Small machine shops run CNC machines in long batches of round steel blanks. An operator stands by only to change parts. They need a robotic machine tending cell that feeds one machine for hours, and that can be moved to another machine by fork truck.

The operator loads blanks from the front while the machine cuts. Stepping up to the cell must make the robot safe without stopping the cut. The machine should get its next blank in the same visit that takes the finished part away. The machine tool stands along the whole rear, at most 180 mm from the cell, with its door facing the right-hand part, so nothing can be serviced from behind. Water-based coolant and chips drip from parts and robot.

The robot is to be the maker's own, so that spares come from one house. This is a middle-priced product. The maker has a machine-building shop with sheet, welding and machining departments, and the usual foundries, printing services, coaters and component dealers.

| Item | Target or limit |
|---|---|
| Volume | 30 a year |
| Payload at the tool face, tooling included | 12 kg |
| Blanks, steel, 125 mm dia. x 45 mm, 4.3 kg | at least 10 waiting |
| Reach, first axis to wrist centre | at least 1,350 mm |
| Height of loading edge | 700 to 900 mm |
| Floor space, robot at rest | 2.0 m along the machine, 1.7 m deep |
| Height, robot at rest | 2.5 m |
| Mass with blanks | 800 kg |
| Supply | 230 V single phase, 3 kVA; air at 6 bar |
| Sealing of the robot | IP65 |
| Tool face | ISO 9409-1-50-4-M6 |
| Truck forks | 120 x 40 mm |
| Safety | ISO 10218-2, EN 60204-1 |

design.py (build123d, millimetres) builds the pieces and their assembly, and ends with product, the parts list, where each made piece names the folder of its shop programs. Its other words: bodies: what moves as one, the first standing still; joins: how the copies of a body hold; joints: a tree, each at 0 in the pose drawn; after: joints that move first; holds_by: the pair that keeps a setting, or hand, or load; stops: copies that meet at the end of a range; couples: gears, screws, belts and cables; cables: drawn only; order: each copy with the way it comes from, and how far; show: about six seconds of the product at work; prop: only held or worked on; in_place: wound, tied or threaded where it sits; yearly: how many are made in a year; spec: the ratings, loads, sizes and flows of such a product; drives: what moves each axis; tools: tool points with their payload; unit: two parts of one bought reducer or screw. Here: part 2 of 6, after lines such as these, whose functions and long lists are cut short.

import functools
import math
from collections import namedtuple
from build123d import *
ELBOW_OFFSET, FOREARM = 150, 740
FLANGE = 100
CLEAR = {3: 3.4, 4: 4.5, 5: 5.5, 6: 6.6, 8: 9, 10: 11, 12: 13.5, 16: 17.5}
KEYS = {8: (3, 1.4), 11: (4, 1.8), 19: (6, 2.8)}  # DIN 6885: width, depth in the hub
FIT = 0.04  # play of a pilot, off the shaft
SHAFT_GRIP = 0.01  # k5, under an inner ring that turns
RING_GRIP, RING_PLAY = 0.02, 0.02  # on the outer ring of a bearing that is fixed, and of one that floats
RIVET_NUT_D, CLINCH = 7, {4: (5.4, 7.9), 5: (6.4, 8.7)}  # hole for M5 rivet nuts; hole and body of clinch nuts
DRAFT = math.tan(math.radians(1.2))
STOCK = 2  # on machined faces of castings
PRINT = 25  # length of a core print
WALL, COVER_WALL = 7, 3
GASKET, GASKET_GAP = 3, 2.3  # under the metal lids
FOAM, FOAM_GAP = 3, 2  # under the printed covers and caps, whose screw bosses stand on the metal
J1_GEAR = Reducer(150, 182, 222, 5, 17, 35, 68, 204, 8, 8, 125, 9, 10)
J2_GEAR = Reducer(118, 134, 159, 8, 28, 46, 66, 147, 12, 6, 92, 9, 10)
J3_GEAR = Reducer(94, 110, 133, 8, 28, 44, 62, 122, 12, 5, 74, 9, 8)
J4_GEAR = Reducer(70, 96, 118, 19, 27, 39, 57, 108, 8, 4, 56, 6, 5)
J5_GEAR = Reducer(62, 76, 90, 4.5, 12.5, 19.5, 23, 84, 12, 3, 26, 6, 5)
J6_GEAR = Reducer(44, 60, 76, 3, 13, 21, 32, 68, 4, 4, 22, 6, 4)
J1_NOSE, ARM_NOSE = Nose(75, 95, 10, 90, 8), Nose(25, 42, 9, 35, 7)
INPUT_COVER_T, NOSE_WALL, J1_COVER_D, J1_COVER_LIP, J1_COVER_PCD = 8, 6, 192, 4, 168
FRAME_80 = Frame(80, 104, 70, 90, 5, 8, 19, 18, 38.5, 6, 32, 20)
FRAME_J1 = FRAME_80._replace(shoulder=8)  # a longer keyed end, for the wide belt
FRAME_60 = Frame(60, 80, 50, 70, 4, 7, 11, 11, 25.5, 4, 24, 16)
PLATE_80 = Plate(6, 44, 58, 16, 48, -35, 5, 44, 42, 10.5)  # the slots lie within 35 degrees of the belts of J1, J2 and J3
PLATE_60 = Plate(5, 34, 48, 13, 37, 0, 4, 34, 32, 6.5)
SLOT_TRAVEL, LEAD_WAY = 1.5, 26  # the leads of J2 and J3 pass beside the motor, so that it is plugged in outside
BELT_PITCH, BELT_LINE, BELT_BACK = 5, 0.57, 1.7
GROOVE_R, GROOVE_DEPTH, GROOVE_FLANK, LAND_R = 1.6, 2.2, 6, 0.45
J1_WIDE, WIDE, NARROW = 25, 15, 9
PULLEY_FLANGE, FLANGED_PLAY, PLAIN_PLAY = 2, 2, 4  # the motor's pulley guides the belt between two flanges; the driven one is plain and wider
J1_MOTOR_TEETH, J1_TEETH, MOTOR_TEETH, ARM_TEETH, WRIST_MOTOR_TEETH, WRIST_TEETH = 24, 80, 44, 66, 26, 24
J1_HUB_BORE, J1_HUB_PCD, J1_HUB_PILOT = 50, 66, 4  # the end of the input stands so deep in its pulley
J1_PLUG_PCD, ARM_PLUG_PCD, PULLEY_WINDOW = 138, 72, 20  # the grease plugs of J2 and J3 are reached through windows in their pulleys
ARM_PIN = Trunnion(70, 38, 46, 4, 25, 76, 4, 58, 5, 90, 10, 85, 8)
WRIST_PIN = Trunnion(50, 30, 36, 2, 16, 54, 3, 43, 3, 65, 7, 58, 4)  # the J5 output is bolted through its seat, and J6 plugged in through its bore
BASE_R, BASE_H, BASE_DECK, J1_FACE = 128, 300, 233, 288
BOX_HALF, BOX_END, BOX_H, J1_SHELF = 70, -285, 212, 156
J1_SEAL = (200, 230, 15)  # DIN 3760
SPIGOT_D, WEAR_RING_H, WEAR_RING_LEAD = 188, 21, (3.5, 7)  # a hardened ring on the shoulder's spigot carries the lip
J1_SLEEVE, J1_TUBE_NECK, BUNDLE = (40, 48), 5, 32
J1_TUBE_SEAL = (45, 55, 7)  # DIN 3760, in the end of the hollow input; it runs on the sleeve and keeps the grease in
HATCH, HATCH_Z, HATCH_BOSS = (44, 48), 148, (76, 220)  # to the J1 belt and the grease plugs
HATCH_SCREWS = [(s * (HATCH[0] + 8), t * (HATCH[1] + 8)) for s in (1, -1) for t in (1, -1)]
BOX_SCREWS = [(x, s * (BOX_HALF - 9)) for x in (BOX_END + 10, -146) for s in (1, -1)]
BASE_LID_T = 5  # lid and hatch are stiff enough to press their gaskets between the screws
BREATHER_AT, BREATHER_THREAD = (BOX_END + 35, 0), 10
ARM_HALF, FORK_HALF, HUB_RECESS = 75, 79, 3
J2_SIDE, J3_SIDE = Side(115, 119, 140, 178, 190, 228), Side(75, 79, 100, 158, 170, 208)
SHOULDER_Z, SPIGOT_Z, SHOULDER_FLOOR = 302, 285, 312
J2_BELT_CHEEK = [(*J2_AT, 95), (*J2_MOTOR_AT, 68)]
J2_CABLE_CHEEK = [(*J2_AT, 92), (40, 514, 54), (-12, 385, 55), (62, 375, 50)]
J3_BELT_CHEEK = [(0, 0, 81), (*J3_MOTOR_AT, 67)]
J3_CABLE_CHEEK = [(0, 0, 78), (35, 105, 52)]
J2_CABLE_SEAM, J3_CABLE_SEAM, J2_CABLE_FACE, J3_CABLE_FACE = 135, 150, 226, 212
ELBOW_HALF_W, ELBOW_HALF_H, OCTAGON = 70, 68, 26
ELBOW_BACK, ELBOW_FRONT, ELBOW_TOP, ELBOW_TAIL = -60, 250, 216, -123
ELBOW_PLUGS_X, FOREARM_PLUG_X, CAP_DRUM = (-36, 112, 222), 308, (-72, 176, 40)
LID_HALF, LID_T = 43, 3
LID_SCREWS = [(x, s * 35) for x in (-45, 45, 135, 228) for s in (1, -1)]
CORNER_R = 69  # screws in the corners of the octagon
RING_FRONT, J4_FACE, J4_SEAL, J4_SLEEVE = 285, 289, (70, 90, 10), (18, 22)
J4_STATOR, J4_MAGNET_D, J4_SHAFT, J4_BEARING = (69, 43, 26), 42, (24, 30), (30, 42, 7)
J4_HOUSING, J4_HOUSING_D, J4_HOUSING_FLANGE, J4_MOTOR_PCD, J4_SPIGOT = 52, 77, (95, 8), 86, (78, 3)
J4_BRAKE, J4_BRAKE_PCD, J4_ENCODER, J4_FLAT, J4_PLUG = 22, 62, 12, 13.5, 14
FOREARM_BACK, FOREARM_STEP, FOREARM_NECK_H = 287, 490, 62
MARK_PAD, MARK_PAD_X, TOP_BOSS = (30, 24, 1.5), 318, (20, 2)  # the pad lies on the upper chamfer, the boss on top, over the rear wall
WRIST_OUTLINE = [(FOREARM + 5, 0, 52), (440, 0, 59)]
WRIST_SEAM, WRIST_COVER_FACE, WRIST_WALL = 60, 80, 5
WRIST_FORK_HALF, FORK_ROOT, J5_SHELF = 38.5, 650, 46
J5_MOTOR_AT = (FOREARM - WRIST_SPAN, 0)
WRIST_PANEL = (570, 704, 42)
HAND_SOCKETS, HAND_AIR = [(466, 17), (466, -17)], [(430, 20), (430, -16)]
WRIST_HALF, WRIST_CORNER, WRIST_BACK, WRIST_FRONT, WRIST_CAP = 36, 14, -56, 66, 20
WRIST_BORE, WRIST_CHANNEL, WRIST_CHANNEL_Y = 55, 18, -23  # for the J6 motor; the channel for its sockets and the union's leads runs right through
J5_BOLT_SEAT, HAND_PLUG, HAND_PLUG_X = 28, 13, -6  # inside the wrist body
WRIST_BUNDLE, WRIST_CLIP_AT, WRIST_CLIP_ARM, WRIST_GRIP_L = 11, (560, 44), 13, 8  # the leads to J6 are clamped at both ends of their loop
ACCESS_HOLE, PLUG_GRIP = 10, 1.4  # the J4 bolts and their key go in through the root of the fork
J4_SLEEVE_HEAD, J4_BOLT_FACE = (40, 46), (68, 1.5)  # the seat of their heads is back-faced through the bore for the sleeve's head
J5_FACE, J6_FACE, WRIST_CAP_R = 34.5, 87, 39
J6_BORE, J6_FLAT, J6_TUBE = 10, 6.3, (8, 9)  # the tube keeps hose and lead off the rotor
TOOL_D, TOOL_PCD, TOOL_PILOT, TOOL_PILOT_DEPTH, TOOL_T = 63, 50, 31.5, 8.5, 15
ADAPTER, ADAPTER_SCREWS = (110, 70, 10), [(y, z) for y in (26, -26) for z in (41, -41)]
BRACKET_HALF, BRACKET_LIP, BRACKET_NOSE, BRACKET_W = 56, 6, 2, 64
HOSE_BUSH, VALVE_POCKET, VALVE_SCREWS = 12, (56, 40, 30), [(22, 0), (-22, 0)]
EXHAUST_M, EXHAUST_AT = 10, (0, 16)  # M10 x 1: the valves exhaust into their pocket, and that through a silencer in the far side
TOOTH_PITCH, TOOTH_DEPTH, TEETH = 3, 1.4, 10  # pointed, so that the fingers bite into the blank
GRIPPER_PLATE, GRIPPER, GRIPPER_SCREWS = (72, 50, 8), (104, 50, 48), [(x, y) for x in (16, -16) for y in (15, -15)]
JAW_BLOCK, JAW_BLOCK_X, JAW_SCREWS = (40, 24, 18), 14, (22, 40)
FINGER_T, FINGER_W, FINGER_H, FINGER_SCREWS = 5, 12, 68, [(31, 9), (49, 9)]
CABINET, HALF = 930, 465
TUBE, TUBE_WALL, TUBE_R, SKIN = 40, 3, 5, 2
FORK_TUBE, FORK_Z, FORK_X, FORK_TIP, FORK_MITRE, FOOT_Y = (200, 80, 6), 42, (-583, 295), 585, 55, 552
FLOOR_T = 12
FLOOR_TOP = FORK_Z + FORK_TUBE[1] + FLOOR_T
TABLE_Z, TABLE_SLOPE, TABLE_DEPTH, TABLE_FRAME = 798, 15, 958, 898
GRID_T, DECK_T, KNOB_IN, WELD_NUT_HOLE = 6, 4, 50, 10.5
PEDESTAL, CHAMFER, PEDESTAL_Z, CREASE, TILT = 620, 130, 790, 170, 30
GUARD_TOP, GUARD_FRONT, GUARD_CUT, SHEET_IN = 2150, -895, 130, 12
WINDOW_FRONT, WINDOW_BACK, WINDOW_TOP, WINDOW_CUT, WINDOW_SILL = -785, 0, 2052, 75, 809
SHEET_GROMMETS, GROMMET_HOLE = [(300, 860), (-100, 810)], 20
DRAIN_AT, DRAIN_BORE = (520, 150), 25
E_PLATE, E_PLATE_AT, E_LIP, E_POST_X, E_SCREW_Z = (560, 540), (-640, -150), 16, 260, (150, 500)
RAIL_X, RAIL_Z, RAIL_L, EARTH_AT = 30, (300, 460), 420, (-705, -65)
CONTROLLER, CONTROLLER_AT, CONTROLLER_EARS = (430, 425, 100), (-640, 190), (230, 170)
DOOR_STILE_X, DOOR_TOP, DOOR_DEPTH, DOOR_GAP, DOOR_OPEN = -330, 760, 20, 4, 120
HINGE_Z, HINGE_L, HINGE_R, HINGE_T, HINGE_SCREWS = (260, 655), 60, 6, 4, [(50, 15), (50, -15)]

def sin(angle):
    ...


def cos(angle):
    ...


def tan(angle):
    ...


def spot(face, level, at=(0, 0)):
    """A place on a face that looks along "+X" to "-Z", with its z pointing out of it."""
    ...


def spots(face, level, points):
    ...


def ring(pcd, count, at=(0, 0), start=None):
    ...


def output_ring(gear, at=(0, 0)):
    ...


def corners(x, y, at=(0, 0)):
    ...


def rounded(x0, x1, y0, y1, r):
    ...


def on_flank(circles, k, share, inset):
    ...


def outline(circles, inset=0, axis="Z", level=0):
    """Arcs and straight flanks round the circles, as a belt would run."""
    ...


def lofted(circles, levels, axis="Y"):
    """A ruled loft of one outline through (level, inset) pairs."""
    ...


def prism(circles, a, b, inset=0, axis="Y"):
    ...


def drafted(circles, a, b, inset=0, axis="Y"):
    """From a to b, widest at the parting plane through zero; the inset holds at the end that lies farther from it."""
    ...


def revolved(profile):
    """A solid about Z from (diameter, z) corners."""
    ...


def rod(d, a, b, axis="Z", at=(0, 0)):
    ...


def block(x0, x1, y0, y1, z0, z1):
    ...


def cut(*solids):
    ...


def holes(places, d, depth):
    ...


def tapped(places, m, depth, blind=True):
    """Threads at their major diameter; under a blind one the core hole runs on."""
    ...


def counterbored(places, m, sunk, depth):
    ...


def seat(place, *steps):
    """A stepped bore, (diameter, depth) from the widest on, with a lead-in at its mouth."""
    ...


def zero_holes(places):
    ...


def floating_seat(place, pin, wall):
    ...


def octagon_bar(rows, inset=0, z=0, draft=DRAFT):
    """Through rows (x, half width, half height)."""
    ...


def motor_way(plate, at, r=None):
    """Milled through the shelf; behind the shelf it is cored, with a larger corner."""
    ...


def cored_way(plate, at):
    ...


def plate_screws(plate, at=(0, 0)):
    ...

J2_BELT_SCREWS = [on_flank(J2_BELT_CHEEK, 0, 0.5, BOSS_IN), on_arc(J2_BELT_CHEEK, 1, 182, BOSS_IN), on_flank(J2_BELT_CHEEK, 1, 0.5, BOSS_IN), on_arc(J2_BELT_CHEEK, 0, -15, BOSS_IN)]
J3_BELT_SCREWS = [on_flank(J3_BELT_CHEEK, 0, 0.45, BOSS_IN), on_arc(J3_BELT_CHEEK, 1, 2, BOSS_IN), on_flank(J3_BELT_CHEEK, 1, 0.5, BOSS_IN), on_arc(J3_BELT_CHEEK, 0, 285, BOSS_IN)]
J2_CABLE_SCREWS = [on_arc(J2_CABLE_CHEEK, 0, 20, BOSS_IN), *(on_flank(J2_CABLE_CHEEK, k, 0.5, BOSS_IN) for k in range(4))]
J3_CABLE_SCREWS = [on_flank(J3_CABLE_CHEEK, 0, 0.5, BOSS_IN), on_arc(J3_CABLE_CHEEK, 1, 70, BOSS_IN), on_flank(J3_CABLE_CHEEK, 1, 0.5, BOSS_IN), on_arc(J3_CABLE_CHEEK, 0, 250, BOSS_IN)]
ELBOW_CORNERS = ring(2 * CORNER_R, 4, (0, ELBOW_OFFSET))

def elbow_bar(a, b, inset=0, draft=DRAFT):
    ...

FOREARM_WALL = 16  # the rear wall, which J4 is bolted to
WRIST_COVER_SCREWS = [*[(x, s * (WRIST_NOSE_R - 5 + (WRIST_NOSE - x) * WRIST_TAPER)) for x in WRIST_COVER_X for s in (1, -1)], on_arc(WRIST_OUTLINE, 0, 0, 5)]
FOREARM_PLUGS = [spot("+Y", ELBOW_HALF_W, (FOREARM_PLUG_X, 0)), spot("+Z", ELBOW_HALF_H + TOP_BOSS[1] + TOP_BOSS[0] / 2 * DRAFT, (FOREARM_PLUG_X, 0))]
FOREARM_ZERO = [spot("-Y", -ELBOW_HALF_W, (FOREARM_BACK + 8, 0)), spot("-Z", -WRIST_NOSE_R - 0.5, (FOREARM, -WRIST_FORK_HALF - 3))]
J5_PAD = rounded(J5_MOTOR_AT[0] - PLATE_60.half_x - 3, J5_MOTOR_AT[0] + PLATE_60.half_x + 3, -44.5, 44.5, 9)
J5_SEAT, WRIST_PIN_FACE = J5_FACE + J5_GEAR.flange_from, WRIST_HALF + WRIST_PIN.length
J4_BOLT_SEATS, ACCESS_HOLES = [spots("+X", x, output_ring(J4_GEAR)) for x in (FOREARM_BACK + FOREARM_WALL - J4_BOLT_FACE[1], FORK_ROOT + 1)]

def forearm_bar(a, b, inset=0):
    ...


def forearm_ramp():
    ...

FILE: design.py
def mark_pad():
    length, width, t = MARK_PAD
    half_h = ELBOW_HALF_H + (FOREARM_NECK_H - ELBOW_HALF_H) * (MARK_PAD_X - FOREARM_BACK) / (FOREARM_STEP - FOREARM_BACK)
    place = Pos(MARK_PAD_X, ELBOW_HALF_W - OCTAGON / 2, half_h - OCTAGON / 2) * Rot(-45, 0, 0)
    return place * lofted(rounded(-length / 2, length / 2, -width / 2, width / 2, 5), [(-t, -2), (t, 2)], "Z")


@functools.cache
def forearm_casting():
    axis, top = (FOREARM, 0), WRIST_SEAM + STOCK
    with BuildPart() as prongs:
        add(lofted(WRIST_OUTLINE, [(-top, 0), (0, -top * DRAFT), (top, 0)]))
        add(drafted(rounded(FOREARM_STEP - 4, 900, -100, 100, 10), -top - 1, top + 1), mode=Mode.INTERSECT)
    with BuildPart() as body:
        add(forearm_bar(FOREARM_BACK - 10, FOREARM_STEP + 10))
        add(drafted(rounded(FOREARM_BACK - STOCK, FOREARM_STEP + 1, -100, 100, 10), -ELBOW_HALF_W - 1, ELBOW_HALF_W + 1), mode=Mode.INTERSECT)
        add([prongs.part, forearm_ramp(), mark_pad()])
        side, proud = TOP_BOSS
        add(drafted(rounded(FOREARM_PLUG_X - side / 2, FOREARM_PLUG_X + side / 2, ELBOW_HALF_H - 5, ELBOW_HALF_H + proud, 2), -side / 2, side / 2))
    with BuildPart() as room:
        add(drafted(WRIST_OUTLINE, -WRIST_SEAM - PRINT, WRIST_SEAM + PRINT, WRIST_WALL + 0.5))
        add(drafted(rounded(FOREARM_STEP + 10, 900, -100, 100, 10), -100, 100), mode=Mode.INTERSECT)
        cut(block(FORK_ROOT - WRIST_WALL, 900, -WRIST_FORK_HALF - WRIST_WALL, WRIST_FORK_HALF + WRIST_WALL, -100, 100))
        cut(rod(120, 0, J5_SEAT + STOCK, "Y", axis), rod(WRIST_PIN.bearing_d + 14, -WRIST_PIN_FACE - STOCK, 0, "Y", axis))
        cut(block(400, FORK_ROOT - 20, J5_SHELF - 8, J5_SHELF + STOCK, -100, 100))
        cut(*[rod(10, s * (WRIST_SEAM - 16), s * top, "Y", p) for p in WRIST_COVER_SCREWS for s in (1, -1)])
        add(prism(cored_way(PLATE_60, J5_MOTOR_AT), 30, J5_SHELF + STOCK + 1, STOCK))
        add(rod(J5_GEAR.pilot_d - 2 * STOCK, WRIST_FORK_HALF, J5_SEAT + STOCK + 1, "Y", axis))
        add(rod(WRIST_PIN.seal_d - 2 * STOCK, -WRIST_FORK_HALF, -WRIST_PIN_FACE - STOCK - 1, "Y", axis))
        cut(prism(rounded(WRIST_CLIP_AT[0] - 6, WRIST_CLIP_AT[0] + 6, WRIST_CLIP_AT[1] - 6, FOREARM_NECK_H, 5), 16 - WRIST_SEAM, -top))
        add(forearm_bar(FOREARM_BACK + FOREARM_WALL, FOREARM_STEP - 8, WRIST_WALL + 1))
        add(prism(rounded(-36, 36, -48, 48, 14), FOREARM_STEP - 10, FOREARM_STEP + 20, axis="X"))
        add(spot("+X", 0) * revolved([(0, FOREARM_BACK - PRINT - 1), (18, FOREARM_BACK - PRINT), (18, FOREARM_BACK + 20), (0, FOREARM_BACK + 20)]))
    return body.part, [room.part, drafted(rounded(FORK_ROOT + 1, FOREARM + 80, -85, 85, 8), -WRIST_FORK_HALF, WRIST_FORK_HALF)]


def make_forearm():
    body, cores = forearm_casting()
    axis = (FOREARM, 0)
    with BuildPart() as forearm:
        add(body)
        cut(*cores)
        cut(block(200, FOREARM_BACK, -90, 90, -90, 90), *[block(FOREARM_STEP, 900, s * WRIST_SEAM, s * 90, -90, 90) for s in (1, -1)])
        seat(spot("-X", FOREARM_BACK), (J4_GEAR.out_d, J4_FACE - FOREARM_BACK), (J4_SLEEVE_HEAD[1], J4_FACE - FOREARM_BACK + 3), (J4_SLEEVE_HEAD[0], FOREARM_WALL + 1))
        holes([spot("+X", FOREARM_BACK + FOREARM_WALL)], *J4_BOLT_FACE)
        holes(J4_BOLT_SEATS, CLEAR[J4_GEAR.out_m], FOREARM_WALL)
        holes(ACCESS_HOLES, ACCESS_HOLE, WRIST_WALL + 2)
        tapped([spot("-Y", -WRIST_SEAM, WRIST_CLIP_AT)], 3, 8)
        cut(rod(J5_GEAR.flange_d + 2, J5_SEAT, J5_SEAT + 4, "Y", axis), rod(WRIST_PIN.bearing_d + 18, -WRIST_PIN_FACE, -WRIST_PIN_FACE - 4, "Y", axis))
        cut(prism(J5_PAD, J5_SHELF, WRIST_SEAM + 1), prism(motor_way(PLATE_60, J5_MOTOR_AT), J5_SHELF - 9, J5_SHELF))
        seat(spot("+Y", J5_SEAT, axis), (J5_GEAR.pilot_d, J5_SEAT - WRIST_FORK_HALF + 1))
        floating_seat(spot("-Y", -WRIST_PIN_FACE, axis), WRIST_PIN, WRIST_PIN_FACE - WRIST_FORK_HALF)
        tapped(spots("+Y", J5_SEAT, ring(J5_GEAR.case_pcd, J5_GEAR.case_n, axis)), J5_GEAR.case_m, J5_SEAT - WRIST_FORK_HALF + 1, blind=False)
        tapped(spots("+Y", J5_SHELF, plate_screws(PLATE_60, J5_MOTOR_AT)), PLATE_60.m, 8, blind=False)
        tapped(spots("+Y", WRIST_SEAM, WRIST_COVER_SCREWS) + spots("-Y", -WRIST_SEAM, WRIST_COVER_SCREWS), 3, 8)
        for m, points in ((16, HAND_SOCKETS), (10, HAND_AIR)):
            holes(spots("+Y", ELBOW_HALF_W, points), m + 9, 1)
            tapped(spots("+Y", ELBOW_HALF_W - 1, points), m, WRIST_WALL + 1, blind=False)
        tapped(FOREARM_PLUGS, 5, 10, blind=False)
        zero_holes(FOREARM_ZERO)
    return forearm.part


# ================================================================ covers and gaskets
# A cover is built where it sits on its link.
def cover(cheek, seam, face, screws, upright, slant, dimples=()):
    """A cup from the seam to its face: upright at first, then drawn in by slant."""
    side, look = (1, "+Y") if seam > 0 else (-1, "-Y")
    with BuildPart() as cup:
        add(lofted(cheek, [(seam + side * FOAM_GAP, 0), (seam + side * upright, 1.5), (face, slant)]))
        fillet(cup.edges().filter_by_position(Axis.Y, face, face), 3)
        with BuildPart(mode=Mode.SUBTRACT):
            add(lofted(cheek, [(seam, COVER_WALL + 1), (seam + side * (upright - 1.5), COVER_WALL + 2), (face - side * COVER_WALL, slant + 2.5)]))
            cut(*[rod(14, seam, face, "Y", p) for p in screws])
        add([rod(8, seam, seam + side * (FOAM_GAP + 1), "Y", p) for p in screws])
        counterbored(spots(look, face, screws), 4, abs(face - seam) - 8, abs(face))
        if dimples:
            holes(spots(look, face, dimples), 9, 1.5)
    return cup.part


def make_j2_belt_cover():
    return cover(J2_BELT_CHEEK, J2_SIDE.seam, J2_SIDE.face, J2_BELT_SCREWS, 12, 30, [on_flank(J2_BELT_CHEEK, k, 0.5, 42) for k in (0, 1)])


def make_j3_belt_cover():
    return cover(J3_BELT_CHEEK, J3_SIDE.seam, J3_SIDE.face, J3_BELT_SCREWS, 12, 28, [on_flank(J3_BELT_CHEEK, 1, 0.5, 40)])


def make_j2_cable_cover():
    return cover(J2_CABLE_CHEEK, -J2_CABLE_SEAM, -J2_CABLE_FACE, J2_CABLE_SCREWS, 70, 18)


def make_j3_cable_cover():
    return cover(J3_CABLE_CHEEK, -J3_CABLE_SEAM, -J3_CABLE_FACE, J3_CABLE_SCREWS, 42, 18)


def gasket(shape, screws, m=4, band=WALL - 0.5, foam=False):
    """A band with an eye round each screw; rubber is squeezed to GASKET_GAP, foam to FOAM_GAP."""
    with BuildPart() as sheet:
        with BuildSketch():
            add(Face(outline(shape)))
            add(Face(outline(shape, band)), mode=Mode.SUBTRACT)
            with Locations(*screws):
                Circle(1.75 * m if foam else 1.5 * m)
                Circle(m + 0.1 if foam else CLEAR[m] / 2, mode=Mode.SUBTRACT)
        extrude(amount=FOAM if foam else GASKET)
    return sheet.part


def make_j2_belt_gasket():
    return gasket(J2_BELT_CHEEK, J2_BELT_SCREWS, foam=True)


def make_j3_belt_gasket():
    return gasket(J3_BELT_CHEEK, J3_BELT_SCREWS, foam=True)


def make_j2_cable_gasket():
    return gasket(J2_CABLE_CHEEK, J2_CABLE_SCREWS, foam=True)


def make_j3_cable_gasket():
    return gasket(J3_CABLE_CHEEK, J3_CABLE_SCREWS, foam=True)


def make_wrist_cover():
    foot, face, (x0, x1, h) = WRIST_SEAM + FOAM_GAP, WRIST_COVER_FACE, WRIST_PANEL
    with BuildPart() as cup:
        add(lofted(WRIST_OUTLINE, [(foot, 0), (foot + 5, 1), (face, 20)]))
        add(lofted([(x1 - h / 2, 0, h / 2), *rounded(x0, x1, -h / 2, h / 2, 5)[1:3]], [(face - 1, 0), (face + 1.5, 2)]))
        cut(block(300, FOREARM_STEP + 0.5, 0, 100, -100, 100))
        with BuildPart(mode=Mode.SUBTRACT):
            add(lofted(WRIST_OUTLINE, [(WRIST_SEAM, 3.5), (foot + 4, 4), (face - 2.5, 20.5)]))
            cut(block(300, FOREARM_STEP + 4, 0, 100, -100, 100), *[rod(11, WRIST_SEAM, face, "Y", p) for p in WRIST_COVER_SCREWS])
        add([rod(6, WRIST_SEAM, foot + 1, "Y", p) for p in WRIST_COVER_SCREWS])
        counterbored(spots("+Y", face, WRIST_COVER_SCREWS), 3, face - WRIST_SEAM - 5, face)
    return cup.part


def make_wrist_gasket():
    with BuildPart() as sheet:
        with BuildSketch():
            add(Face(outline(WRIST_OUTLINE)))
            with BuildSketch(mode=Mode.SUBTRACT):
                add(Face(outline(WRIST_OUTLINE, WRIST_WALL - 0.5)))
                with Locations((FOREARM_STEP + 7, 0)):
                    Rectangle(200, 200, align=(Align.MAX, Align.CENTER), mode=Mode.SUBTRACT)
            with Locations((FOREARM_STEP + 0.5, 0)):
                Rectangle(200, 200, align=(Align.MAX, Align.CENTER), mode=Mode.SUBTRACT)
            with Locations(*WRIST_COVER_SCREWS):
                Circle(4.8)
                Circle(3.1, mode=Mode.SUBTRACT)
        extrude(amount=FOAM)
    return sheet.part


BOARD, BOARD_SCREWS, BOARD_X = (64, 46), corners(27, 18), -100
BOARD_T, BOARD_CORNER, BOARD_HOLE = 1.6, 3, 3.2
BOARD_PLUGS = {"harness": (-12, 13), "sockets": (13, 13), "valve 1": (-9, -13), "valve 2": (9, -13)}
BOARD_AT = (0, ELBOW_OFFSET + 14)


def make_elbow_cap():
    """Its rim is as wide as the casting's wall."""
    top, bottom, foot = ELBOW_OFFSET + ELBOW_HALF_H + 3, ELBOW_OFFSET - ELBOW_HALF_H - 2, ELBOW_BACK - FOAM_GAP
    side = [(0, top - 20, 20), (ELBOW_TAIL + 48, top - 48, 48), (ELBOW_TAIL + 22, bottom + 38, 22), (ELBOW_BACK + 2, bottom + 30.5, 30), (0, bottom + 16, 20)]
    with BuildPart() as cap:
        add(elbow_bar(ELBOW_TAIL - 5, ELBOW_BACK, draft=0))
        add(lofted(side, [(-ELBOW_HALF_W - 1, 14), (18 - ELBOW_HALF_W, 0), (ELBOW_HALF_W - 18, 0), (ELBOW_HALF_W + 1, 14)]), mode=Mode.INTERSECT)
        for s in (1, -1):
            add(spot("+Y", 0, CAP_DRUM[:2]) * revolved([(0, s * 50), (2 * CAP_DRUM[2], s * 50), (2 * CAP_DRUM[2], s * 62), (2 * CAP_DRUM[2] - 20, s * 72), (0, s * 72)]))
        cut(block(foot, 0, -90, 90, 0, 300))
        with BuildPart(mode=Mode.SUBTRACT):
            add([elbow_bar(ELBOW_TAIL, foot - COVER_WALL, COVER_WALL + 1, draft=0), elbow_bar(ELBOW_TAIL, ELBOW_BACK, WALL, draft=0)])
            add(lofted(side, [(-ELBOW_HALF_W - 1, 18), (18 - ELBOW_HALF_W, 3.5), (ELBOW_HALF_W - 18, 3.5), (ELBOW_HALF_W + 1, 18)]), mode=Mode.INTERSECT)
            cut(*[rod(14, ELBOW_TAIL, ELBOW_BACK + 1, "X", p) for p in ELBOW_CORNERS])
            cut(*[rod(7.5, ELBOW_TAIL, BOARD_X, "X", (y + BOARD_AT[0], z + BOARD_AT[1])) for y, z in BOARD_SCREWS])
        add([rod(8, foot - 1, ELBOW_BACK, "X", p) for p in ELBOW_CORNERS])
        counterbored(spots("-X", ELBOW_TAIL, ELBOW_CORNERS), 4, ELBOW_BACK - ELBOW_TAIL - 8, 70)
        holes(spots("+X", BOARD_X, [(y + BOARD_AT[0], z + BOARD_AT[1]) for y, z in BOARD_SCREWS]), 2.3, 10)
    return cap.part


def make_elbow_cap_gasket():
    r = 8
    w, h, cut_ = ELBOW_HALF_W - r, ELBOW_HALF_H - r, OCTAGON - r * (1 - tan(22.5))
    half = [(w, cut_ - h), (w, h - cut_), (w - cut_, h), (cut_ - w, h)]
    return gasket([(s * y, s * z, r) for s in (1, -1) for y, z in half], ring(2 * CORNER_R, 4), foam=True)


ELBOW_LID = rounded(ELBOW_BACK + 2, ELBOW_FRONT - 6, -LID_HALF, LID_HALF, 8)
BASE_LID = rounded(BOX_END, -BASE_R - 8, -BOX_HALF, BOX_HALF, 14)
HATCH_LID = rounded(-HATCH[0] - 16, HATCH[0] + 16, -HATCH[1] - 16, HATCH[1] + 16, 12)
WRIST_SQUARE = rounded(-WRIST_HALF, WRIST_HALF, -WRIST_HALF, WRIST_HALF, WRIST_CORNER)


def lid(shape, t, screws, bores=()):
    with BuildPart() as plate:
        with BuildSketch():
            add(Face(outline(shape)))
            for points, d in [(screws, CLEAR[4]), *bores]:
                with Locations(*points):
                    Circle(d / 2, mode=Mode.SUBTRACT)
        extrude(amount=t)
    return plate.part


def make_elbow_lid():
    return lid(ELBOW_LID, LID_T, LID_SCREWS)


def make_elbow_lid_gasket():
    return gasket(ELBOW_LID, LID_SCREWS)


def make_base_lid():
    return lid(BASE_LID, BASE_LID_T, BOX_SCREWS, [([BREATHER_AT], 12.5)])


def make_base_lid_gasket():
    return gasket(BASE_LID, BOX_SCREWS)


def make_hatch():
    return lid(HATCH_LID, BASE_LID_T, HATCH_SCREWS)


def make_hatch_gasket():
    return gasket(HATCH_LID, HATCH_SCREWS)


def make_wrist_cap_gasket():
    return gasket(WRIST_SQUARE, ring(2 * WRIST_CAP_R, 4), 3, 4.5, foam=True)


def make_wrist_cap():
    foot, end, screws = WRIST_BACK - FOAM_GAP, WRIST_BACK - WRIST_CAP, ring(2 * WRIST_CAP_R, 4)
    with BuildPart() as cap:
        add(lofted(WRIST_SQUARE, [(foot, 0), (WRIST_BACK - 9, 0.5), (end, 10)], "X"))
        cut(spot("-X", WRIST_BACK) * revolved([(0, 0), (62, 0), (62, 9), (46, WRIST_CAP - 2.5), (0, WRIST_CAP - 2.5)]))
        add([rod(6, foot - 1, WRIST_BACK, "X", p) for p in screws])
        counterbored(spots("-X", end, screws), 3, WRIST_CAP - 5, WRIST_CAP)
    return cap.part


# ================================================================ machined pieces of the arm
RING_ZERO = [spot("-Y", -ELBOW_HALF_W, (RING_FRONT - 8, 0))]
WRIST_ZERO, TOOL_ZERO = spots("-Z", -WRIST_HALF, [(0, -15), (WRIST_FRONT - 8, 0)]), [spot("-Y", -TOOL_D / 2, (0, -TOOL_T / 2))]
J6_SEAT = J6_GEAR.length - J6_GEAR.flange_to + 2


def make_j4_ring():
    _, seal_d, seal_w = J4_SEAL
    with BuildPart() as collar:
        add(octagon_bar([(x, ELBOW_HALF_W, ELBOW_HALF_H) for x in (ELBOW_FRONT, RING_FRONT)], draft=0))
        seat(spot("-X", ELBOW_FRONT), (J4_GEAR.flange_d + FIT, J4_FACE - J4_GEAR.case_from - ELBOW_FRONT + 2), (seal_d - 8, RING_FRONT - ELBOW_FRONT))
        seat(spot("+X", RING_FRONT), (seal_d, seal_w))
        counterbored(spots("+X", RING_FRONT, ring(2 * CORNER_R, 4)), 5, 15, RING_FRONT - ELBOW_FRONT)
        zero_holes(RING_ZERO)
    return collar.part


def make_wrist_body():
    with BuildPart() as wrist:
        with BuildSketch(Plane.YZ.offset(WRIST_BACK)):
            RectangleRounded(2 * WRIST_HALF, 2 * WRIST_HALF, WRIST_CORNER)
        extrude(amount=WRIST_FRONT - WRIST_BACK)
        seat(spot("+X", WRIST_FRONT), (J6_GEAR.pilot_d, J6_SEAT), (WRIST_BORE, WRIST_FRONT - WRIST_BACK))
        holes([spot("-X", WRIST_BACK, (WRIST_CHANNEL_Y, 0))], WRIST_CHANNEL, WRIST_FRONT - WRIST_BACK)
        tapped(spots("+X", WRIST_FRONT, ring(J6_GEAR.case_pcd, J6_GEAR.case_n)), J6_GEAR.case_m, 10)
        tapped(spots("-X", WRIST_BACK, ring(2 * WRIST_CAP_R, 4)), 3, 9)
        holes([spot("+Y", WRIST_HALF)], J5_GEAR.out_d, WRIST_HALF - J5_FACE)
        counterbored(spots("-Y", 0, output_ring(J5_GEAR)), J5_GEAR.out_m, J5_BOLT_SEAT, WRIST_HALF)
        seat(spot("-Y", -WRIST_HALF), (WRIST_PIN.spigot_d, WRIST_HALF / 2))
        tapped(spots("-Y", -WRIST_HALF, ring(WRIST_PIN.pcd, 4)), WRIST_PIN.m, 8)
        zero_holes(WRIST_ZERO)
    return wrist.part


def turned(profile):
    """Revolves (diameter, z) corners about Z into the piece that is being built."""
    with BuildSketch(Plane.XZ) as section:
        Polygon(*[(d / 2, z) for d, z in profile], align=None)
    revolve(section.sketch, Axis.Z)


def trunnion(pin):
    d, spigot, top = pin.d + SHAFT_GRIP, pin.spigot_d - FIT, pin.length + pin.collar
    with BuildPart() as part:
        turned([(pin.bore, 0.5 - pin.spigot), (pin.bore + 1, -pin.spigot), (spigot - 1, -pin.spigot), (spigot, 0.5 - pin.spigot), (spigot, 0), (d - 1.6, 0), (d, 0.8), (d, pin.length),
                (pin.collar_d, pin.length), (pin.collar_d, top), (pin.bore + 2, top), (pin.bore, top - 1)])
        holes(spots("+Z", top, ring(pin.pcd, 4)), CLEAR[pin.m], top + pin.spigot)
    return part.part


def make_arm_trunnion():
    return trunnion(ARM_PIN)


def make_wrist_trunnion():
    return trunnion(WRIST_PIN)


def j1_sleeve(stock=0):
    """The centre tube of J1; its collar is trapped under the shoulder. Stock is left on the seal's track for grinding."""
    bore, d, collar_d, track, above = J1_SLEEVE[0], J1_SLEEVE[1] - 0.1, J1_SLEEVE[1] + 9.6, J1_TUBE_SEAL[0] + 2 * stock, SHOULDER_FLOOR - J1_FACE
    with BuildPart() as part:
        turned([(bore, 1 - above), (bore + 2, -above), (d - 1, -above), (d, 0.5 - above), (d, -3), (collar_d, -3), (collar_d, 0), (d, 0), (d, J1_TUBE_NECK - 1.5), (track, J1_TUBE_NECK),
                (track, J1_TUBE_END - 3), (J1_TUBE_SEAL[0] - 2, J1_TUBE_END), (bore + 1, J1_TUBE_END), (bore, J1_TUBE_END - 1)])
    return part.part


def make_j1_sleeve():
    return j1_sleeve()


def make_j4_sleeve():
    """A cable sleeve through the hollow reducer; its collar is trapped under the forearm."""
    bore, d, head, collar_d = J4_SLEEVE[0], J4_SLEEVE[1] - 0.1, J4_SLEEVE_HEAD[0] - 0.1, J4_SLEEVE_HEAD[1] - 0.4
    above, below = FOREARM_BACK + FOREARM_WALL - J4_FACE, J4_GEAR.length + J4_HOUSING + J4_BRAKE + J4_ENCODER + 3
    with BuildPart() as part:
        turned([(bore, -above), (head - 1, -above), (head, 0.5 - above), (head, -3), (collar_d, -3), (collar_d, 0), (d, 0), (d, below - 0.5), (d - 1, below), (bore, below)])
    return part.part


def tip_d(teeth):
    return round(teeth * BELT_PITCH / math.pi - 2 * BELT_LINE, 2)


def groove_arcs(teeth):
    """An HTD 5M groove along X: the centres of its root and of the round on one land."""
    r = tip_d(teeth) / 2
    root = r - GROOVE_DEPTH + GROOVE_R
    across, out = GROOVE_R + LAND_R, r - LAND_R
    along = math.sqrt(out ** 2 - (across - root * sin(GROOVE_FLANK)) ** 2) - root * cos(GROOVE_FLANK)
    return (root, 0), (root + along * cos(GROOVE_FLANK) - across * sin(GROOVE_FLANK), along * sin(GROOVE_FLANK) + across * cos(GROOVE_FLANK))

def toothed_blank(teeth, face, bore):
    d, ((root, _), (x, y)) = tip_d(teeth), groove_arcs(teeth)
    turned([(bore + 1, 0), (d, 0), (d, face), (bore + 1, face), (bore, face - 0.5), (bore, 0.5)])
    with BuildSketch(mode=Mode.PRIVATE) as groove:
        with BuildLine():
            foot, top = (root - GROOVE_R * sin(GROOVE_FLANK), GROOVE_R * cos(GROOVE_FLANK)), (x + LAND_R * sin(GROOVE_FLANK), y - LAND_R * cos(GROOVE_FLANK))
            land, air = [(k * x / math.hypot(x, y), k * y / math.hypot(x, y)) for k in (d / 2, d / 2 + 1)]
            ThreePointArc((foot[0], -foot[1]), (root - GROOVE_R, 0), foot)
            for s in (1, -1):
                flank = Line((foot[0], s * foot[1]), (top[0], s * top[1]))
                TangentArc(flank @ 1, (land[0], s * land[1]), tangent=flank % 1)
            Polyline(land, air, (air[0], -air[1]), (land[0], -land[1]))
        make_face()
    with BuildSketch() as grooves:
        with PolarLocations(0, teeth):
            add(groove.sketch)
    extrude(grooves.sketch, amount=face, mode=Mode.SUBTRACT)


def pulley(teeth, face, bore):
    key_w, key_depth = KEYS[bore]
    with BuildPart() as part:
        toothed_blank(teeth, face, bore)
        cut(block(0, bore / 2 + key_depth, -key_w / 2, key_w / 2, 0, face))
    return part.part


def make_motor_pulley():
    return pulley(MOTOR_TEETH, WIDE + FLANGED_PLAY, FRAME_80.shaft_d)


def make_j1_motor_pulley():
    return pulley(J1_MOTOR_TEETH, J1_WIDE + FLANGED_PLAY, FRAME_J1.shaft_d)


PULLEY_WINDOWS = ring(ARM_PLUG_PCD, 6)


def make_arm_pulley():
    face = WIDE + PLAIN_PLAY
    with BuildPart() as part:
        add(pulley(ARM_TEETH, face, FRAME_80.shaft_d))
        holes(spots("+Z", face, PULLEY_WINDOWS), PULLEY_WINDOW, face)
    return part.part


def make_wrist_motor_pulley():
    return pulley(WRIST_MOTOR_TEETH, NARROW + FLANGED_PLAY, FRAME_60.shaft_d)


def make_wrist_pulley():
    return pulley(WRIST_TEETH, NARROW + PLAIN_PLAY, FRAME_60.shaft_d)


def make_j1_pulley():
    face = J1_WIDE + PLAIN_PLAY
    with BuildPart() as part:
        toothed_blank(J1_TEETH, face, J1_HUB_BORE)
        seat(spot("-Z", 0), (J1_NOSE.d + FIT / 2, J1_HUB_PILOT))
        holes(spots("+Z", face, ring(J1_HUB_PCD, 4)), CLEAR[4], face)
    return part.part


def pulley_flange(teeth, bore):
    key_w, key_depth = KEYS[bore]
    with BuildPart() as disc:
        with BuildSketch():
            Circle(round(tip_d(teeth) / 2 + 3))
            Circle(bore / 2 + 0.15, mode=Mode.SUBTRACT)
            Rectangle(bore / 2 + key_depth + 0.2, key_w + 0.4, align=(Align.MIN, Align.CENTER), mode=Mode.SUBTRACT)
        extrude(amount=PULLEY_FLANGE)
    return disc.part


def make_pulley_flange():
    return pulley_flange(MOTOR_TEETH, FRAME_80.shaft_d)


def make_j1_pulley_flange():
    return pulley_flange(J1_MOTOR_TEETH, FRAME_J1.shaft_d)


def make_wrist_pulley_flange():
    return pulley_flange(WRIST_MOTOR_TEETH, FRAME_60.shaft_d)


def belt_middle(frame, width):
    """How far the middle of the belt lies from the motor's flange."""
    return frame.shoulder + PULLEY_FLANGE + (width + FLANGED_PLAY) / 2


# The input of each reducer: journal, collar, bore, and where its pulley's shoulder lies
Input = namedtuple("Input", "d collar_d bore shoulder")
INPUTS = {
    J1_GEAR: Input(J1_NOSE.d, 83, J1_HUB_BORE, J1_FACE - J1_SHELF - belt_middle(FRAME_J1, J1_WIDE) - (J1_WIDE + PLAIN_PLAY) / 2),
    J2_GEAR: Input(ARM_NOSE.d, 44, 0, J2_SIDE.shelf + belt_middle(FRAME_80, WIDE) - (WIDE + PLAIN_PLAY) / 2 - J2_SIDE.hub + HUB_RECESS),
    J3_GEAR: Input(ARM_NOSE.d, 40, 0, J3_SIDE.shelf + belt_middle(FRAME_80, WIDE) - (WIDE + PLAIN_PLAY) / 2 - J3_SIDE.hub + HUB_RECESS),
    J4_GEAR: Input(38, 42, J4_SHAFT[0], J4_GEAR.length - 0.5),
    J5_GEAR: Input(16, 28, 0, J5_SHELF + belt_middle(FRAME_60, NARROW) - (NARROW + PLAIN_PLAY) / 2 - J5_FACE),
    J6_GEAR: Input(20, 32, J6_BORE, J6_GEAR.length - 5),
}
J1_INPUT_END = INPUTS[J1_GEAR].shoulder + J1_HUB_PILOT
J1_TUBE_END = INPUTS[J1_GEAR].shoulder + J1_WIDE + PLAIN_PLAY + 4


def nose_end(gear):
    return INPUTS[gear].shoulder - 1.5


def grease_plugs(gear):
    """One to fill and one to drain."""
    return spots("+Z", gear.length + INPUT_COVER_T, ring(J1_PLUG_PCD if gear is J1_GEAR else ARM_PLUG_PCD, 2, start=120))


def input_cover(gear, nose, d, skirt, screws, m):
    """z counts from the reducer's output face; skirt: the corners of the part that goes round its case."""
    top, end, seat_d, nose_d = gear.length + INPUT_COVER_T, nose_end(gear), nose.bearing_d - RING_GRIP, nose.bearing_d + 2 * NOSE_WALL
    with BuildPart() as cup:
        turned([(nose.seal_d, gear.length + 1), *skirt, (d, skirt[-1][1]), (d, top), (nose_d, top), (nose_d, end), (seat_d + 1, end), (seat_d, end - 0.5),
                (seat_d, end - nose.bearing_w), (nose.seal_d, end - nose.bearing_w)])
        holes(spots("+Z", top, screws), CLEAR[m], top)
        tapped(grease_plugs(gear), 6, INPUT_COVER_T, blind=False)
    return cup.part


def arm_input_cover(gear):
    """It stands on the reducer's flange, under the screws that hold the case."""
    skirt = [(gear.pilot_d, gear.length + 1), (gear.pilot_d, gear.flange_to + 0.5), (gear.pilot_d + 1, gear.flange_to)]
    return input_cover(gear, ARM_NOSE, gear.flange_d, skirt, ring(gear.case_pcd, gear.case_n), gear.case_m)


def make_j1_input_cover():
    gear, mouth = J1_GEAR, J1_GEAR.length - J1_COVER_LIP
    skirt = [(gear.out_d + 2, gear.length + 1), (gear.out_d + 2, gear.length), (gear.pilot_d, gear.length), (gear.pilot_d, mouth + 0.5), (gear.pilot_d + 1, mouth)]
    return input_cover(gear, J1_NOSE, J1_COVER_D, skirt, ring(J1_COVER_PCD, 6, start=0), 5)


def make_j2_input_cover():
    return arm_input_cover(J2_GEAR)


def make_j3_input_cover():
    return arm_input_cover(J3_GEAR)


def wear_ring(stock=0):
    """The lead-in points down, toward the seal; stock is left on bore and track for grinding."""
    d, (lead, length) = J1_SEAL[0], WEAR_RING_LEAD
    with BuildPart() as part:
        turned([(SPIGOT_D - 2 * stock, 0), (d - 2 * lead, 0), (d + 2 * stock, length * (1 + stock / lead)), (d + 2 * stock, WEAR_RING_H), (SPIGOT_D + 1, WEAR_RING_H), (SPIGOT_D - 2 * stock, WEAR_RING_H - 0.5 - stock)])
    return part.part


def make_wear_ring():
    return wear_ring()


def motor_plate(plate, frame):
    with BuildPart() as part:
        with BuildSketch():
            Circle(plate.radius)
            Rectangle(2 * plate.half_x, 2 * (plate.slot_y + 1.75 * plate.m), mode=Mode.INTERSECT)
            Circle(frame.pilot_d / 2 + 0.15, mode=Mode.SUBTRACT)
            with Locations(*plate_screws(plate)):
                SlotCenterToCenter(2 * SLOT_TRAVEL, CLEAR[plate.m], rotation=plate.slot_angle, mode=Mode.SUBTRACT)
        extrude(amount=plate.t)
        tapped(spots("+Z", plate.t, ring(frame.pcd, 4)), frame.m, plate.t, blind=False)
    return part.part


def make_motor_plate():
    return motor_plate(PLATE_80, FRAME_80)


def make_wrist_motor_plate():
    return motor_plate(PLATE_60, FRAME_60)


# The J4 motor: z runs backward from the reducer's rear face.
J4_STATOR_AT = 8
J4_BEARING_AT, J4_LEAD_ROOM = J4_HOUSING - J4_BEARING[2], 8
J4_LEAD_HOLE = spot("+Y", J4_HOUSING_D / 2, (0, J4_STATOR_AT + J4_STATOR[2] + J4_LEAD_ROOM / 2))  # behind the end turns


def make_j4_motor_housing():
    (flange_d, flange), bore, spigot_d, spigot = J4_HOUSING_FLANGE, J4_STATOR[0], J4_SPIGOT[0] - FIT / 2, J4_SPIGOT[1] - 0.5
    floor = J4_STATOR_AT + J4_STATOR[2]
    with BuildPart() as housing:
        turned([(bore + 1.6, -spigot), (spigot_d - 1, -spigot), (spigot_d, 0.5 - spigot), (spigot_d, 0), (flange_d, 0), (flange_d, flange), (J4_HOUSING_D, flange), (J4_HOUSING_D, J4_HOUSING),
                (J4_BEARING[1] + 1, J4_HOUSING), (J4_BEARING[1], J4_HOUSING - 0.5), (J4_BEARING[1], J4_BEARING_AT), (J4_BEARING[1] - 3, J4_BEARING_AT),
                (J4_BEARING[1] - 3, floor + J4_LEAD_ROOM), (bore - 3, floor + J4_LEAD_ROOM), (bore - 3, floor), (bore, floor), (bore, 0.8 - spigot)])
        holes(spots("+Z", flange, ring(J4_MOTOR_PCD, 4)), CLEAR[4], flange)
        tapped(spots("+Z", J4_HOUSING, ring(J4_BRAKE_PCD, 4)), 3, J4_HOUSING - floor - J4_LEAD_ROOM + 1, blind=False)
        holes([J4_LEAD_HOLE], 7, 8)
    return housing.part


def make_j4_rotor_shaft():
    (bore, d), end = J4_SHAFT, J4_HOUSING + J4_BRAKE + J4_ENCODER - 1
    d, hub, journal = d - 0.02, d + 3, d + SHAFT_GRIP
    with BuildPart() as shaft:
        turned([(bore, -J4_PLUG), (d - 1, -J4_PLUG), (d, 0.5 - J4_PLUG), (d, J4_STATOR_AT + J4_STATOR[2] - 2), (hub, J4_STATOR_AT + J4_STATOR[2] - 2), (hub, J4_BEARING_AT),
                (journal, J4_BEARING_AT), (journal, end - 0.5), (journal - 1, end), (bore, end)])
        cut(block(J4_FLAT, 20, -20, 20, -J4_PLUG, 0))
    return shaft.part


def make_tool_flange():
    """z = 0 is the tool face."""
    recess = J6_FACE - FLANGE + TOOL_T
    with BuildPart() as flange:
        turned([(J6_TUBE[1], -TOOL_PILOT_DEPTH), (TOOL_PILOT, -TOOL_PILOT_DEPTH), (TOOL_PILOT, -0.5), (TOOL_PILOT + 1, 0), (TOOL_D - 1, 0), (TOOL_D, -0.5), (TOOL_D, -TOOL_T),
                (J6_GEAR.out_d + 1, -TOOL_T), (J6_GEAR.out_d, 0.5 - TOOL_T), (J6_GEAR.out_d, recess - TOOL_T), (J6_TUBE[1], recess - TOOL_T)])
        holes(spots("+Z", -TOOL_PILOT_DEPTH, output_ring(J6_GEAR)), CLEAR[4], TOOL_T)
        tapped(spots("+Z", 0, ring(TOOL_PCD, 4)), 6, 8.5)
        holes([spot("+Z", 0, (0, TOOL_PCD / 2))], 6, 7)
        zero_holes(TOOL_ZERO)
    return flange.part


# ================================================================ double gripper
def make_adapter():
    """z = 0 lies on the tool flange."""
    length, width, t = ADAPTER
    with BuildPart() as plate:
        with BuildSketch():
            RectangleRounded(width, length, 6)
        extrude(amount=t)
        turned([(0, 0), (TOOL_PILOT - FIT, 0), (TOOL_PILOT - FIT, -3.2), (TOOL_PILOT - FIT - 1.6, -4), (0, -4)])
        holes([spot("+Z", t)], 12, t + 4)
        counterbored(spots("+Z", t, ring(TOOL_PCD, 4)), 6, 6.5, t)
        holes([spot("+Z", t, (0, TOOL_PCD / 2))], 6, t)
        holes(spots("+Z", t, ADAPTER_SCREWS), CLEAR[5], t)
    return plate.part


def bracket_face(side):
    """The middle of a slanted face of the bracket."""
    return Rot(0, 0, 90 * side) * Pos((BRACKET_HALF + BRACKET_NOSE) / 2, 0, BRACKET_LIP + (BRACKET_HALF - BRACKET_NOSE) / 2) * Rot(0, 45, 0)


BRACKET_APEX = BRACKET_LIP + BRACKET_HALF - BRACKET_NOSE
EXHAUST_WALL = (BRACKET_W - VALVE_POCKET[0]) / 2
BRACKET_SECTION = [(BRACKET_HALF, 0), (BRACKET_HALF, BRACKET_LIP), (BRACKET_NOSE, BRACKET_APEX), (-BRACKET_NOSE, BRACKET_APEX), (-BRACKET_HALF, BRACKET_LIP), (-BRACKET_HALF, 0)]


def make_bracket():
    with BuildPart() as wedge:
        with BuildSketch(Plane.YZ):
            Polygon(*BRACKET_SECTION, align=None)
        extrude(amount=BRACKET_W / 2, both=True)
        tapped(spots("-Z", 0, ADAPTER_SCREWS), 5, 12)
        length, width, depth = VALVE_POCKET
        cut(prism(rounded(-length / 2, length / 2, -width / 2, width / 2, 8.5), 0, depth, axis="Z"))
        tapped(spots("-Z", depth, VALVE_SCREWS), 3, 8)
        tapped([spot("-X", -BRACKET_W / 2, EXHAUST_AT)], EXHAUST_M, EXHAUST_WALL, blind=False)
        for side in (1, -1):
            tapped([bracket_face(side) * p for p in spots("+Z", 0, GRIPPER_SCREWS)], 4, 10)
            holes([bracket_face(side)], 10, 22)  # air and switch leads
    return wedge.part


def make_gripper_plate():
    length, width, t = GRIPPER_PLATE
    with BuildPart() as plate:
        with BuildSketch():
            RectangleRounded(length, width, 4)
        extrude(amount=t)
        holes(spots("+Z", t, GRIPPER_SCREWS), CLEAR[4], t)
        holes([spot("+Z", t)], HOSE_BUSH, t)
    return plate.part


def make_jaw_block():
    length, width, height = JAW_BLOCK
    with BuildPart() as jaw:
        with Locations((JAW_BLOCK_X, 0)):
            Box(length, width, height, align=(Align.MIN, Align.CENTER, Align.MIN))
        counterbored(spots("+Z", height, [(x, 0) for x in JAW_SCREWS]), 5, 6, height)
        tapped(spots("+Y", width / 2, FINGER_SCREWS), 5, width, blind=False)
    return jaw.part


def make_finger():
    heel, tip = JAW_BLOCK_X + JAW_BLOCK[0], FINGER_H
    with BuildPart() as finger:
        with BuildSketch():
            Polygon((heel - 30, 2), (heel + FINGER_W, 2), (heel + FINGER_W, tip - 8), (heel + FINGER_W - 5, tip), (heel, tip), (heel, 16), (heel - 30, 16), align=None)
            fillet(vertices().sort_by_distance((heel + FINGER_W, 2, 0))[0], 8)
            fillet(vertices().sort_by_distance((heel, 16, 0))[0], 4.5)
            with Locations(*[(heel, tip - (k + 0.6) * TOOTH_PITCH) for k in range(TEETH)]):
                RegularPolygon(TOOTH_DEPTH, 4, mode=Mode.SUBTRACT)
        extrude(amount=FINGER_T)
        holes(spots("+Z", FINGER_T, FINGER_SCREWS), CLEAR[5], FINGER_T)
    return finger.part


# ================================================================ frames of sawn tube
# A tube lies along X, from 0 to its length on its middle line; a mitre leans its end with Y.
Cut = namedtuple("Cut", "length start end")
BACK, LEFT = HALF + TUBE, -CABINET - TUBE  # outer faces of the guards
INSIDE = CABINET - 2 * SKIN
CORNER_CUT = GUARD_CUT - TUBE / 2 * (1 - tan(22.5))  # on the middle line of the tube
WINDOW_CORNER = WINDOW_CUT + TUBE / 2 * (1 - tan(22.5))
GUARD_HEIGHT, POST_CAP_T = GUARD_TOP - FLOOR_TOP, 12
UNDER_TABLE = GRID_T + DECK_T + TUBE
POST_Y = (SKIN + TUBE / 2 - HALF, 396)
WINDOW_POST_Y, WINDOW_HEAD_Z = WINDOW_FRONT - TUBE / 2, WINDOW_TOP + TUBE / 2
WINDOW_FOOT_Z = WINDOW_SILL - TUBE / 2 * (1 / cos(TABLE_SLOPE) + tan(TABLE_SLOPE))


def under_table(y, depth=UNDER_TABLE):
    return TABLE_Z + (y + HALF) * tan(TABLE_SLOPE) - depth / cos(TABLE_SLOPE)


CUTS = {
    "front post": Cut(under_table(POST_Y[0]) - FLOOR_TOP, 0, TABLE_SLOPE),
    "rear post": Cut(under_table(POST_Y[1]) - FLOOR_TOP, 0, TABLE_SLOPE),
    "table rail": Cut(INSIDE - TUBE, 45, -45),
    "table side": Cut(TABLE_FRAME - TUBE, 45, -45),
    "table brace": Cut(TABLE_FRAME - 2 * TUBE, 0, 0),
    "corner post": Cut(GUARD_HEIGHT - POST_CAP_T, 0, 0),
    "back post": Cut(GUARD_HEIGHT - TUBE / 2, 0, -45),
    "back top rail": Cut(CABINET - TUBE / 2, 45, 0),
    "back rail": Cut(CABINET - TUBE, 0, 0),
    "door stile": Cut(DOOR_TOP - FLOOR_TOP - 1.5 * TUBE, 0, 0),
    "hinge stile": Cut(DOOR_TOP - FLOOR_TOP - TUBE, 0, 45),
    "door head": Cut(CABINET - TUBE / 2, -45, 0),
    "plate post": Cut(E_PLATE[1], 0, 0),
    "guard rail": Cut(HALF - GUARD_FRONT - TUBE / 2 - CORNER_CUT, 0, -22.5),
    "guard corner": Cut(CORNER_CUT * math.sqrt(2), 22.5, -22.5),
    "guard post": Cut(GUARD_HEIGHT - TUBE - 2 * CORNER_CUT, 22.5, -22.5),
    "window stile": Cut(GUARD_TOP - DOOR_TOP - 1.5 * TUBE, 0, 0),
    "window head": Cut(WINDOW_BACK - WINDOW_POST_Y - WINDOW_CORNER, 0, -22.5),
    "window corner": Cut(WINDOW_CORNER * math.sqrt(2), 22.5, -22.5),
    "window post": Cut(WINDOW_HEAD_Z - WINDOW_CORNER - WINDOW_FOOT_Z, 22.5, -45 - TABLE_SLOPE / 2),
    "window sill": Cut((WINDOW_BACK - WINDOW_POST_Y) / cos(TABLE_SLOPE), 45 + TABLE_SLOPE / 2, TABLE_SLOPE),
}
# Where the tubes of the window guard begin (y, z), and which way they run
GUARD_RUNS = {
    "window stile": (WINDOW_BACK + TUBE / 2, DOOR_TOP + TUBE / 2, 90),
    "window head": (WINDOW_BACK, WINDOW_HEAD_Z, 180),
    "window corner": (WINDOW_POST_Y + WINDOW_CORNER, WINDOW_HEAD_Z, 225),
    "window post": (WINDOW_POST_Y, WINDOW_HEAD_Z - WINDOW_CORNER, 270),
    "window sill": (WINDOW_POST_Y, WINDOW_FOOT_Z, TABLE_SLOPE),
}
PANE_ALONG = {"window stile": range(295, 1236, 235), "window head": range(130, 611, 240), "window post": range(120, 1061, 235), "window sill": range(130, 671, 270)}
PANE_SCREWS = [(GUARD_RUNS[n][0] + s * cos(GUARD_RUNS[n][2]), GUARD_RUNS[n][1] + s * sin(GUARD_RUNS[n][2])) for n, along in PANE_ALONG.items() for s in along]
HINGE_AT, LIGHT_HOLE_Z = (LEFT - HINGE_R, BACK + DOOR_GAP + DOOR_DEPTH + HINGE_R), 330
POST_SCREWS = [(HINGE_AT[1] - s, z + dz) for z in HINGE_Z for s, dz in HINGE_SCREWS]
HINGE_HOLES = [(spot("+Y", TUBE / 2, (z - FLOOR_TOP - TUBE, 0)), RIVET_NUT_D) for _, z in POST_SCREWS]
E_POST_HOLES = [(spot("+Y", TUBE / 2, (z, 0)), RIVET_NUT_D) for z in E_SCREW_Z]
LIGHT_HOLE = (spot("+Z", TUBE / 2, (LIGHT_HOLE_Z, 0)), GROMMET_HOLE)


def box_section(width, height, wall, r):
    with BuildSketch(Plane.YZ) as section:
        RectangleRounded(width, height, r)
        RectangleRounded(width - 2 * wall, height - 2 * wall, max(r - wall, 0.5), mode=Mode.SUBTRACT)
    return section.sketch


def sawn(saw, section, bores):
    with BuildPart() as bar:
        extrude(section.moved(Pos(-100, 0, 0)), amount=saw.length + 200, dir=(1, 0, 0))
        split(bisect_by=Plane((0, 0, 0), z_dir=(1, -tan(saw.start), 0)))
        split(bisect_by=Plane((saw.length, 0, 0), z_dir=(-1, tan(saw.end), 0)))
        for place, d in bores:
            holes([place], d, 8)
    return bar.part


def frame_tube(name, bores=()):
    """A tube of the frames; those round the window have holes for rivet nuts in their undersides."""
    along = PANE_ALONG.get(name, ())
    return sawn(CUTS[name], box_section(TUBE, TUBE, TUBE_WALL, TUBE_R), [*[(spot("-Z", -TUBE / 2, (s, 0)), RIVET_NUT_D) for s in along], *bores])


def make_front_post():
    return frame_tube("front post")


def make_rear_post():
    return frame_tube("rear post")


def make_table_rail():
    return frame_tube("table rail")


def make_table_side():
    return frame_tube("table side")


def make_table_brace():
    return frame_tube("table brace")


def make_corner_post():
    return frame_tube("corner post", [LIGHT_HOLE])


def make_back_post():
    return frame_tube("back post")


def make_door_stile():
    return frame_tube("door stile")


def make_hinge_stile():
    return frame_tube("hinge stile", HINGE_HOLES)


def make_door_head():
    return frame_tube("door head")


def make_plate_post():
    return frame_tube("plate post", E_POST_HOLES)


def make_back_top_rail():
    return frame_tube("back top rail")


def make_back_rail():
    return frame_tube("back rail")


def make_guard_rail():
    return frame_tube("guard rail")


def make_guard_corner():
    return frame_tube("guard corner")


def make_guard_post():
    return frame_tube("guard post")


def make_window_stile():
    return frame_tube("window stile")


def make_window_head():
    return frame_tube("window head")


def make_window_corner():
    return frame_tube("window corner")


def make_window_post():
    return frame_tube("window post")


def make_window_sill():
    return frame_tube("window sill")


FORK_CUT = Cut(2 * FORK_TIP - FORK_TUBE[1] * tan(FORK_MITRE), FORK_MITRE, -FORK_MITRE)
FORK_R, FORK_HOLES = 9, spots("-Y", -FORK_TUBE[1] / 2, [(FORK_CUT.length / 2 + s * FOOT_Y, 0) for s in (1, -1)])


def make_fork_tube():
    width, height, wall = FORK_TUBE
    return sawn(FORK_CUT, box_section(height, width, wall, FORK_R), [(place, CLEAR[16]) for place in FORK_HOLES])


# ================================================================ plates and sheets
def plate(corners_, t, bores=(), threads=(), windows=()):
    """A flat piece on z = 0: outline, holes (points, d), threads (points, m) and windows."""
    with BuildPart() as sheet:
        with BuildSketch():
            Polygon(*corners_, align=None)
            for points, d in bores:
                with Locations(*points):
                    Circle(d / 2, mode=Mode.SUBTRACT)
            for window in windows:
                add(Face(window), mode=Mode.SUBTRACT)
        extrude(amount=t, dir=(0, 0, 1))
        for points, m in threads:
            tapped(spots("+Z", t, points), m, t, blind=False)
    return sheet.part


def oblong(x0, x1, y0, y1):
    return [(x0, y0), (x1, y0), (x1, y1), (x0, y1)]


def polygon(points):
    return Wire.make_polygon([(x, y, 0) for x, y in points])


Fold = namedtuple("Fold", "t r angle")


def k_factor(fold):
    return 0.38 if fold.r <= fold.t else 0.43 if fold.r <= 3 * fold.t else 0.5


def allowance(fold):
    return math.radians(abs(fold.angle)) * (fold.r + k_factor(fold) * fold.t)


def deduction(fold):
    """What the flat is shorter by than the two legs, measured outside."""
    return 2 * (fold.r + fold.t) * tan(abs(fold.angle) / 2) - allowance(fold)


def bend_lines(legs, fold):
    return [sum(legs[:k + 1]) - (k + 0.5) * deduction(fold) for k in range(len(legs) - 1)]


def folded(blank, lines, fold):
    """A flat blank, bent about lines along Y; a positive angle folds up."""
    half, place = allowance(fold) / 2, Location()
    centre = fold.t + fold.r if fold.angle > 0 else -fold.r
    with BuildPart() as bent:
        for start, end in zip([-5000, *(x + half for x in lines)], [*(x - half for x in lines), 5000]):
            leg = blank & block(start, end, -5000, 5000, -1, 20)
            add([place * s for s in leg.solids()])
            if end < 5000:
                cheeks = [f for f in leg.faces() if abs(f.center().X - end) < 1e-4 and abs(f.normal_at().X) > 0.99]
                hinge = Axis((end, 0, centre), (0, -math.copysign(1, fold.angle), 0))
                add([place * Solid.revolve(f, abs(fold.angle), hinge) for f in cheeks])
                place = place * Pos(end, 0, centre) * Rot(0, -fold.angle, 0) * Pos(-end - 2 * half, 0, -centre)
    return bent.part


E_PLATE_SCREWS = [(E_PLATE_AT[0] + s * E_POST_X, FLOOR_TOP + z) for s in (-1, 1) for z in E_SCREW_Z]
CONTROLLER_SCREWS = corners(*CONTROLLER_EARS, CONTROLLER_AT)
PLAN = [(0, -HALF), (PEDESTAL - CHAMFER, -HALF), (PEDESTAL, CHAMFER - HALF), (PEDESTAL, HALF - CHAMFER), (PEDESTAL - CHAMFER, HALF), (0, HALF)]
SERVICE = Pos(-HALF, BACK) * Rot(0, 0, 90)  # the frame of the operator's side
FLOOR_THREADS = [tuple((SERVICE * Pos(*p)).position)[:2] for p in (*CONTROLLER_SCREWS, EARTH_AT)]


def make_floor_plate():
    return plate([(LEFT, -HALF), *PLAN[1:], (0, BACK), (LEFT, BACK)], FLOOR_T, [([DRAIN_AT], DRAIN_BORE)], [(FLOOR_THREADS, 6)])
